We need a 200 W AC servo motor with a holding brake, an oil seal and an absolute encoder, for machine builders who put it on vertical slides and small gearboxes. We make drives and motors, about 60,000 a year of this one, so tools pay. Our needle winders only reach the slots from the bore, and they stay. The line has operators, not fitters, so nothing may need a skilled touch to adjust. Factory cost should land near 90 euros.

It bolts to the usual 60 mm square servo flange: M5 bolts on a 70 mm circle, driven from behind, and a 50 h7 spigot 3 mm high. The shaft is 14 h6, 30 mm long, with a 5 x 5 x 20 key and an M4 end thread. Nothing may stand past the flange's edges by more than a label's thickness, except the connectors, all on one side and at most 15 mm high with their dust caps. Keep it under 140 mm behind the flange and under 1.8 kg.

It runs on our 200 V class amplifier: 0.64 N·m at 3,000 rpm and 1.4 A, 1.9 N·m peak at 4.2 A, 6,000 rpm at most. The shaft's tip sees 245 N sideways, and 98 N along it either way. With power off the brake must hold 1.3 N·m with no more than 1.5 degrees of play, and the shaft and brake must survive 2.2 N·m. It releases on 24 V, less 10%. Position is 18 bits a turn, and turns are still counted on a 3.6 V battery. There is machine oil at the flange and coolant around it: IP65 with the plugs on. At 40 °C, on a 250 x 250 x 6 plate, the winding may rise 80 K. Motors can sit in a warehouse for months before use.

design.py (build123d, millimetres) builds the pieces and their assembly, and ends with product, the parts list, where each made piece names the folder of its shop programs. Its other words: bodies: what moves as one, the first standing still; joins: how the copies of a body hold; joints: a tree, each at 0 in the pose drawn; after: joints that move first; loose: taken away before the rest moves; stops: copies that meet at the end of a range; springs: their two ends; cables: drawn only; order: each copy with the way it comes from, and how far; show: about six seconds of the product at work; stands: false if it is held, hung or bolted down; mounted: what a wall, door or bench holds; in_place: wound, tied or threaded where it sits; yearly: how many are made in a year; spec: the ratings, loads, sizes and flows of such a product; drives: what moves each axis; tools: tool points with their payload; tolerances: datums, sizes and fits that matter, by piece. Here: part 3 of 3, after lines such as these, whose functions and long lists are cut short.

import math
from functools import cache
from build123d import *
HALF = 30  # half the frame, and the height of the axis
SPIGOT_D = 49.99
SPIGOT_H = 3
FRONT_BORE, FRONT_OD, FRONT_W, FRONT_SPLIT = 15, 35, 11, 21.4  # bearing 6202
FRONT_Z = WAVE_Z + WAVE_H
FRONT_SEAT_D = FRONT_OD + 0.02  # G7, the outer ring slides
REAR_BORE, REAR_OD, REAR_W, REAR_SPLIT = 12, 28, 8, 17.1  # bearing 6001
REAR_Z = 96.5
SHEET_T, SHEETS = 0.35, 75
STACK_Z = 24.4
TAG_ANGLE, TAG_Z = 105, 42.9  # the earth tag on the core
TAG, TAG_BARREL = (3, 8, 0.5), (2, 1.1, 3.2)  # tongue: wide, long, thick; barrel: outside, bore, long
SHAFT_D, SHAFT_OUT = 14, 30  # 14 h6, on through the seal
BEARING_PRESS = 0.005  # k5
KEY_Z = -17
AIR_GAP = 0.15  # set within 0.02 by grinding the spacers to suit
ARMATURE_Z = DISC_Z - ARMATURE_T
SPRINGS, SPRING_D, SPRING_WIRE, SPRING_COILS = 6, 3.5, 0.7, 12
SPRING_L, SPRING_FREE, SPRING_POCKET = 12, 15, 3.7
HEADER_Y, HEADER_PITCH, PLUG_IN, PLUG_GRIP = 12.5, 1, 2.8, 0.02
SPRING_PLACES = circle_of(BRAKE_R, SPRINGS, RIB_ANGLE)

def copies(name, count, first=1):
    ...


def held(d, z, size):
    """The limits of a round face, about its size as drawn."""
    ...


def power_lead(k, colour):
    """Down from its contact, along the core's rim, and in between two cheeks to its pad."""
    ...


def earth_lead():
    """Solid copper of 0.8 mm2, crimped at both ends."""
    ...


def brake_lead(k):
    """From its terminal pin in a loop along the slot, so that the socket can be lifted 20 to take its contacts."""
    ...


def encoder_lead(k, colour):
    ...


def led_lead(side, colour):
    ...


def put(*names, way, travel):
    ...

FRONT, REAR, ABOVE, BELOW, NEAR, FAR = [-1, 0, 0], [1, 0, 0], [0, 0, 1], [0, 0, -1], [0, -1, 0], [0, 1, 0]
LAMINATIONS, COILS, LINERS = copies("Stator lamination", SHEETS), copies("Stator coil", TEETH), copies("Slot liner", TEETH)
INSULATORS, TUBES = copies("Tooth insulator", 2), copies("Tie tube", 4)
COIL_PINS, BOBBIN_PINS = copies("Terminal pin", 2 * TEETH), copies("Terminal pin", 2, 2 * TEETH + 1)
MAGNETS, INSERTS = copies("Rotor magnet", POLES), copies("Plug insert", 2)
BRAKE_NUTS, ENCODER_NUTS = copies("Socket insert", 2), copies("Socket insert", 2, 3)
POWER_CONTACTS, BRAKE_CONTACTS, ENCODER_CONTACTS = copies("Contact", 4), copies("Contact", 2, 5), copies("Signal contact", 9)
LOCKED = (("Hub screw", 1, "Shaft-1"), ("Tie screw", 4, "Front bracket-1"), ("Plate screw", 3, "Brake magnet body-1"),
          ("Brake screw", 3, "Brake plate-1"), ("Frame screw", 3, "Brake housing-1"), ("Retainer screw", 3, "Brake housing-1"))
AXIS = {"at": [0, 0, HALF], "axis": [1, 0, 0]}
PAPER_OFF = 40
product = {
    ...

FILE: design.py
    "joins": [
        # Laser seams along both sides of each tube hold the stack and bond it; the earth tag is laser-welded to its bare rim
        *[[a, b, "weld"] for a, b in zip(LAMINATIONS, LAMINATIONS[1:])],
        *[[tube, sheet, "weld"] for tube in TUBES for sheet in (LAMINATIONS[0], LAMINATIONS[-1])],
        ["Earth tag-1", LAMINATIONS[int((TAG_Z - TAG[1] + 2 - STACK_Z) / SHEET_T)], "weld"],
        *[["Stator body-1", c, "overmould"]
          for c in (*LAMINATIONS, *TUBES, "Earth tag-1", *LINERS, *INSULATORS, *COIL_PINS, *COILS, "Connection board-1", "Power socket-1", *INSERTS)],
        *[[f"{name} socket-1", c, "overmould"] for name, nuts in (("Brake", BRAKE_NUTS), ("Encoder", ENCODER_NUTS)) for c in nuts],
        # Thread-locking adhesive, on each screw that has no spring washer
        *[[c, into, "glue"] for name, count, into in LOCKED for c in copies(name, count)],
        *[[c, i, "tie"] for c in COILS for i in INSULATORS],
        *[[pin, INSULATORS[1], "press"] for pin in COIL_PINS],
        *[[pin, c, "solder"] for k, pin in enumerate(COIL_PINS) for c in (COILS[k // 2], "Connection board-1")],
        *[[pin, c, how] for pin in BOBBIN_PINS for c, how in (("Brake bobbin-1", "press"), ("Brake coil-1", "solder"))],
        ["Oil seal-1", "Front bracket-1", "press"],
        ["Cover gasket-1", "Encoder cover-1", "glue"],
        *[[c, "Shaft-1", "press"] for c in ("Front bearing inner ring-1", "Rear bearing inner ring-1", "Rotor core-1", "Output key-1", "Hub key-1")],
        *[[m, c, "glue"] for m in MAGNETS for c in ("Rotor core-1", "Magnet sleeve-1")],
        ["Brake coil-1", "Brake bobbin-1", "tie"],
        ["Lead liner-1", "Brake magnet body-1", "glue"],
        ["Coil potting-1", "Brake bobbin-1", "glue"],
        ["Coil potting-1", "Brake magnet body-1", "glue"],
        ["Encoder LED-1", "Encoder frame-1", "glue"],
        ["Code disc-1", "Disc hub-1", "glue"],
        ["Turn-count magnet-1", "Disc hub-1", "glue"],
        ["Slit mask-1", "Photo sensor-1", "glue"],
        ["Photo sensor-1", "Encoder board-1", "solder"],
        ["Board socket-1", "Encoder board-1", "solder"],
        ["Harness plug-1", "Board socket-1", "press"],
        ["Encoder socket-1", "Encoder cover-1", "weld"],  # ultrasonic
        *[[c, f"{name} socket-1", "press"] for name, pins in (("Power", POWER_CONTACTS), ("Brake", BRAKE_CONTACTS), ("Encoder", ENCODER_CONTACTS)) for c in pins],
        *[[f"{name} cap-1", f"{name} socket-1", "press"] for name in ("Power", "Brake", "Encoder")],
        ["Warning label-1", "Stator body-1", "glue"],
        ["Rating label-1", "Stator body-1", "glue"],
        ["Rubber band-1", "Shaft paper-1", "tie"],
    ],
    "joints": [
        {"name": "shaft", "type": "hinge", "on": "stator", "moves": "rotor", **AXIS, "after": {"unwrap": PAPER_OFF, "brake release": AIR_GAP}},
        {"name": "brake release", "type": "slide", "on": "stator", "moves": "armature", "at": [ARMATURE_Z, 0, HALF], "axis": FRONT, "range": [0, AIR_GAP]},
        {"name": "unwrap", "type": "slide", "on": "rotor", "moves": "wrapping", "at": [0, 0, HALF], "axis": FRONT, "range": [0, PAPER_OFF], "loose": True},
    ],
    "stops": [
        {"joint": "brake release", "at": 0, "between": ["Brake armature-1", "Friction disc-1"]},
        {"joint": "brake release", "at": AIR_GAP, "between": ["Brake armature-1", "Brake magnet body-1"]},
    ],
    "springs": [{"copy": f"Brake spring-{k}", "from": ["stator", [ARMATURE_Z - SPRING_L, x, HALF + y]], "to": ["armature", [ARMATURE_Z, x, HALF + y]]}
                for k, (x, y) in enumerate(SPRING_PLACES, 1)],
    "drives": [{"joint": "shaft", "by": ["Stator coil-1", "Rotor magnet-1"], "rated": 0.64, "peak": 1.9, "speed": 36000, "brake": True}],
    "tools": [{"on": "Shaft-1", "at": [-SHAFT_OUT, 0, HALF], "payload_kg": 25}],
    # The amplifier, in its own cabinet, feeds three rails and holds their fuses and overload trip; its stop circuit
    # cuts the first two, and the springs close the brake.
    # Motor: 3 x 200 V class PWM, 1.4 A rated, 4.2 A peak. Power socket (U, V, W), three leads, connection board, twelve coils in star.
    # Earth: the socket's leading pin, a lead of 0.8 mm2, the tag on the core, and the core's four tubes, which the tie screws clamp
    #   between the bare, turned faces of front bracket and brake housing.
    # Brake: 24 V DC, 0.33 A, from the interlock relay. Brake socket, two leads, the bobbin's two pins, brake coil.
    # Encoder: 5 V, 0.1 A, and 3.6 V from the battery. Encoder socket, nine leads, plug, encoder board; two leads from there to the LED.
    "cables": [
        *[power_lead(k, colour) for k, colour in enumerate(("red", "white", "black"))],
        earth_lead(),
        *[brake_lead(k) for k in range(2)],
        *[encoder_lead(k, colour) for k, colour in enumerate(("red", "black", "orange", "blue", "white", "yellow", "brown", "grey", "green"))],
        led_lead(-1, "red"), led_lead(1, "black"),
    ],
    "order": [
        {"group": "wound stator", "steps": [
            {"put": LAMINATIONS[:1]},
            *[put(sheet, way=REAR, travel=5) for sheet in LAMINATIONS[1:]],
            put(*TUBES, way=REAR, travel=42),
            put("Earth tag-1", way=ABOVE, travel=6),
            put(*LINERS, way=REAR, travel=34),
            put(INSULATORS[0], way=FRONT, travel=10),
            {"group": "pinned insulator", "steps": [{"put": INSULATORS[1:]}, put(*COIL_PINS, way=REAR, travel=6)]},
            put("@pinned insulator", way=REAR, travel=10),
            {"put": COILS, "in_place": "wound"},
            put("Connection board-1", way=REAR, travel=8),
            # The wired socket and the inserts lie in the mould with the core, and the body forms round them all; listed one by one
            put("Stator body-1", way=FRONT, travel=45),
            put(*INSERTS, way=ABOVE, travel=8),
            {"group": "power connector", "steps": [{"put": ["Power socket-1"]}, put(*POWER_CONTACTS, way=BELOW, travel=10)]},
            put("@power connector", way=ABOVE, travel=10)]},
        {"group": "rotor", "steps": [
            {"put": ["Shaft-1"]},
            put("Rotor core-1", way=REAR, travel=90),
            put(*MAGNETS, way=REAR, travel=90),
            put("Magnet sleeve-1", way=REAR, travel=90),
            put("Front bearing inner ring-1", "Front bearing outer ring-1", way=FRONT, travel=52),
            put("Hub key-1", way=FAR, travel=10)]},
        {"group": "brake", "steps": [
            {"put": ["Brake magnet body-1"]},
            {"group": "wound bobbin", "steps": [{"put": ["Brake bobbin-1"]}, put(*BOBBIN_PINS, way=REAR, travel=20), {"put": ["Brake coil-1"], "in_place": "wound"}]},
            put("@wound bobbin", way=REAR, travel=24),
            put("Lead liner-1", way=REAR, travel=20),
            {"put": ["Coil potting-1"], "in_place": "poured"},
            put(*copies("Brake spring", SPRINGS), way=REAR, travel=16),
            put("Brake armature-1", way=REAR, travel=10),
            put(*copies("Brake spacer", 3), way=REAR, travel=10),
            put("Friction disc-1", way=REAR, travel=10),
            put("Brake plate-1", way=REAR, travel=10),
            put(*copies("Plate screw", 3), way=REAR, travel=20)]},
        {"group": "rear end", "steps": [
            {"put": ["Brake housing-1"]},
            # The leads lie in the magnet body's slot and groove, and their crimped contacts trail out at the front
            put("@brake", way=FRONT, travel=45),
            put(*copies("Brake screw", 3), way=REAR, travel=16),
            # Each lead is drawn up through the pad's hole with a hook. The socket takes the contacts from below while it is held
            # over the pad; the slack goes back into the slot
            {"group": "brake connector", "steps": [{"put": ["Brake socket-1"]}, put(*BRAKE_NUTS, way=ABOVE, travel=8),  # put in the mould
                                                   put("Socket O-ring-1", way=BELOW, travel=6), put(*BRAKE_CONTACTS, way=BELOW, travel=14)]},
            put("@brake connector", way=ABOVE, travel=10),
            put(*copies("Socket screw", 2), way=ABOVE, travel=14)]},
        {"group": "lit frame", "steps": [{"put": ["Encoder frame-1"]}, put("Encoder LED-1", way=FRONT, travel=14)]},
        # The glass is centred optically on its hub while the glue sets
        {"group": "disc", "steps": [{"put": ["Disc hub-1"]}, put("Code disc-1", way=REAR, travel=6), put("Turn-count magnet-1", way=REAR, travel=6)]},
        {"group": "board", "steps": [{"put": ["Encoder board-1"]}, put("Photo sensor-1", way=FRONT, travel=6), put("Slit mask-1", way=FRONT, travel=6),
                                     put("Board socket-1", way=REAR, travel=6)]},
        {"group": "cover", "steps": [
            {"put": ["Encoder cover-1"]},
            put("Encoder socket-1", way=ABOVE, travel=8),
            put(*ENCODER_NUTS, way=ABOVE, travel=8),  # put in the mould
            put(*ENCODER_CONTACTS, way=BELOW, travel=12),  # they come crimped on the harness
            put("Cover gasket-1", way=FRONT, travel=6)]},
        {"put": ["Front bracket-1"]},
        put("Wave washer-1", way=REAR, travel=16),
        # A fixture holds the output end centred, and takes the press's force, until the rear bearing is in
        put("@rotor", way=REAR, travel=52),
        put("Joint O-ring-1", way=REAR, travel=96),
        put("@wound stator", way=REAR, travel=98),
        put("Joint O-ring-2", way=REAR, travel=56),
        put("@rear end", way=REAR, travel=56),
        put(*copies("Tie screw", 4), way=REAR, travel=100),
        # With 24 V on the brake's socket the disc is free: the hub slides on its key, by hand and in sight through the open
        # bearing seat, and the shaft is turned until the square drops in. Only then is the bearing pressed on
        put("Brake hub-1", way=REAR, travel=24),
        put("Rear bearing inner ring-1", "Rear bearing outer ring-1", way=REAR, travel=16),
        put("Bearing retainer-1", way=REAR, travel=8),
        put(*copies("Retainer screw", 3), way=REAR, travel=12),
        # A thin sleeve on the shaft covers the keyway's edges while the seal's lip passes
        put("Oil seal-1", way=FRONT, travel=38),
        put("@lit frame", way=REAR, travel=14),
        # The shim is chosen from the measured heights of the frame's rim over the inner ring, of the disc on its hub and of the mask on its board
        put("Gap shim-1", way=REAR, travel=16),
        put("@disc", way=REAR, travel=16),
        put("Hub screw-1", way=REAR, travel=16),
        put("@board", way=REAR, travel=10),
        put(*copies("Frame screw", 3), way=REAR, travel=26),
        # The disc may stand at any angle: on the test stand the closed motor is driven round, and the angle between its back voltage and
        # the disc's zero is written, with the disc's residual error, into the encoder's flash memory through its socket
        {"put": ["Harness plug-1"], "path": [[0, 0, -PLUG_IN - 1], [10, 0, 0]]},
        put("@cover", way=REAR, travel=26),
        put(*copies("Cover screw", 4), way=REAR, travel=32),
        put("Output key-1", way=FAR, travel=10),
        put("Warning label-1", way=NEAR, travel=6),
        put("Rating label-1", way=FAR, travel=6),
        put("Power cap-1", "Brake cap-1", "Encoder cap-1", way=ABOVE, travel=12),
        put("Shaft paper-1", way=FRONT, travel=32),
        {"put": ["Rubber band-1"], "in_place": "wound"},
    ],
    "show": [
        {"move": {"unwrap": PAPER_OFF}, "seconds": 1},
        {"move": {"brake release": AIR_GAP}, "seconds": 0.3},
        {"move": {"shaft": 720}, "seconds": 2},
        {"move": {"shaft": 450}, "seconds": 1},
        {"move": {"shaft": 540}, "seconds": 0.6},
        {"move": {"shaft": 0}, "seconds": 1.4},
        {"move": {"brake release": 0}, "seconds": 0.3},
    ],
    "tolerances": {
        # The output end is 14 h6, and the bearings' seats are 15 k5 and 12 k5
        "Shaft": {"features": [held(SHAFT_D, KEY_Z, "h6"), held(FRONT_BORE + BEARING_PRESS, FRONT_Z + FRONT_W / 2, "js5"),
                               held(REAR_BORE + BEARING_PRESS, REAR_Z + REAR_W / 2, "js5")]},
        # The spigot is 50 h7, and the front bearing's seat 35 G7
        "Front bracket": {"features": [held(SPIGOT_D, -SPIGOT_H / 2, [-0.015, 0.01]), held(FRONT_SEAT_D, FRONT_Z + FRONT_W / 2, [-0.011, 0.014])]},
    },
    "stands": False,
    "mounted": ["Front bracket-1"],
    "spec": {
        "grams": 1600,
        "size": [None, 2 * HALF, None],
        "mates": [["Front bracket-1", "PCD 70"], ["Shaft-1", "M4"]],
        "volts": 200, "watts": 200, "ip": 65,
        "loads": [{"on": "Shaft-1", "newtons": 245, "way": [0, 0, -1], "at": [-SHAFT_OUT, 0, HALF]},
                  *[{"on": "Shaft-1", "newtons": 98, "way": way, "at": [-SHAFT_OUT, 0, HALF]} for way in (FRONT, REAR)],
                  {"joint": "shaft", "newton_metres": 2.2}],
    },
}
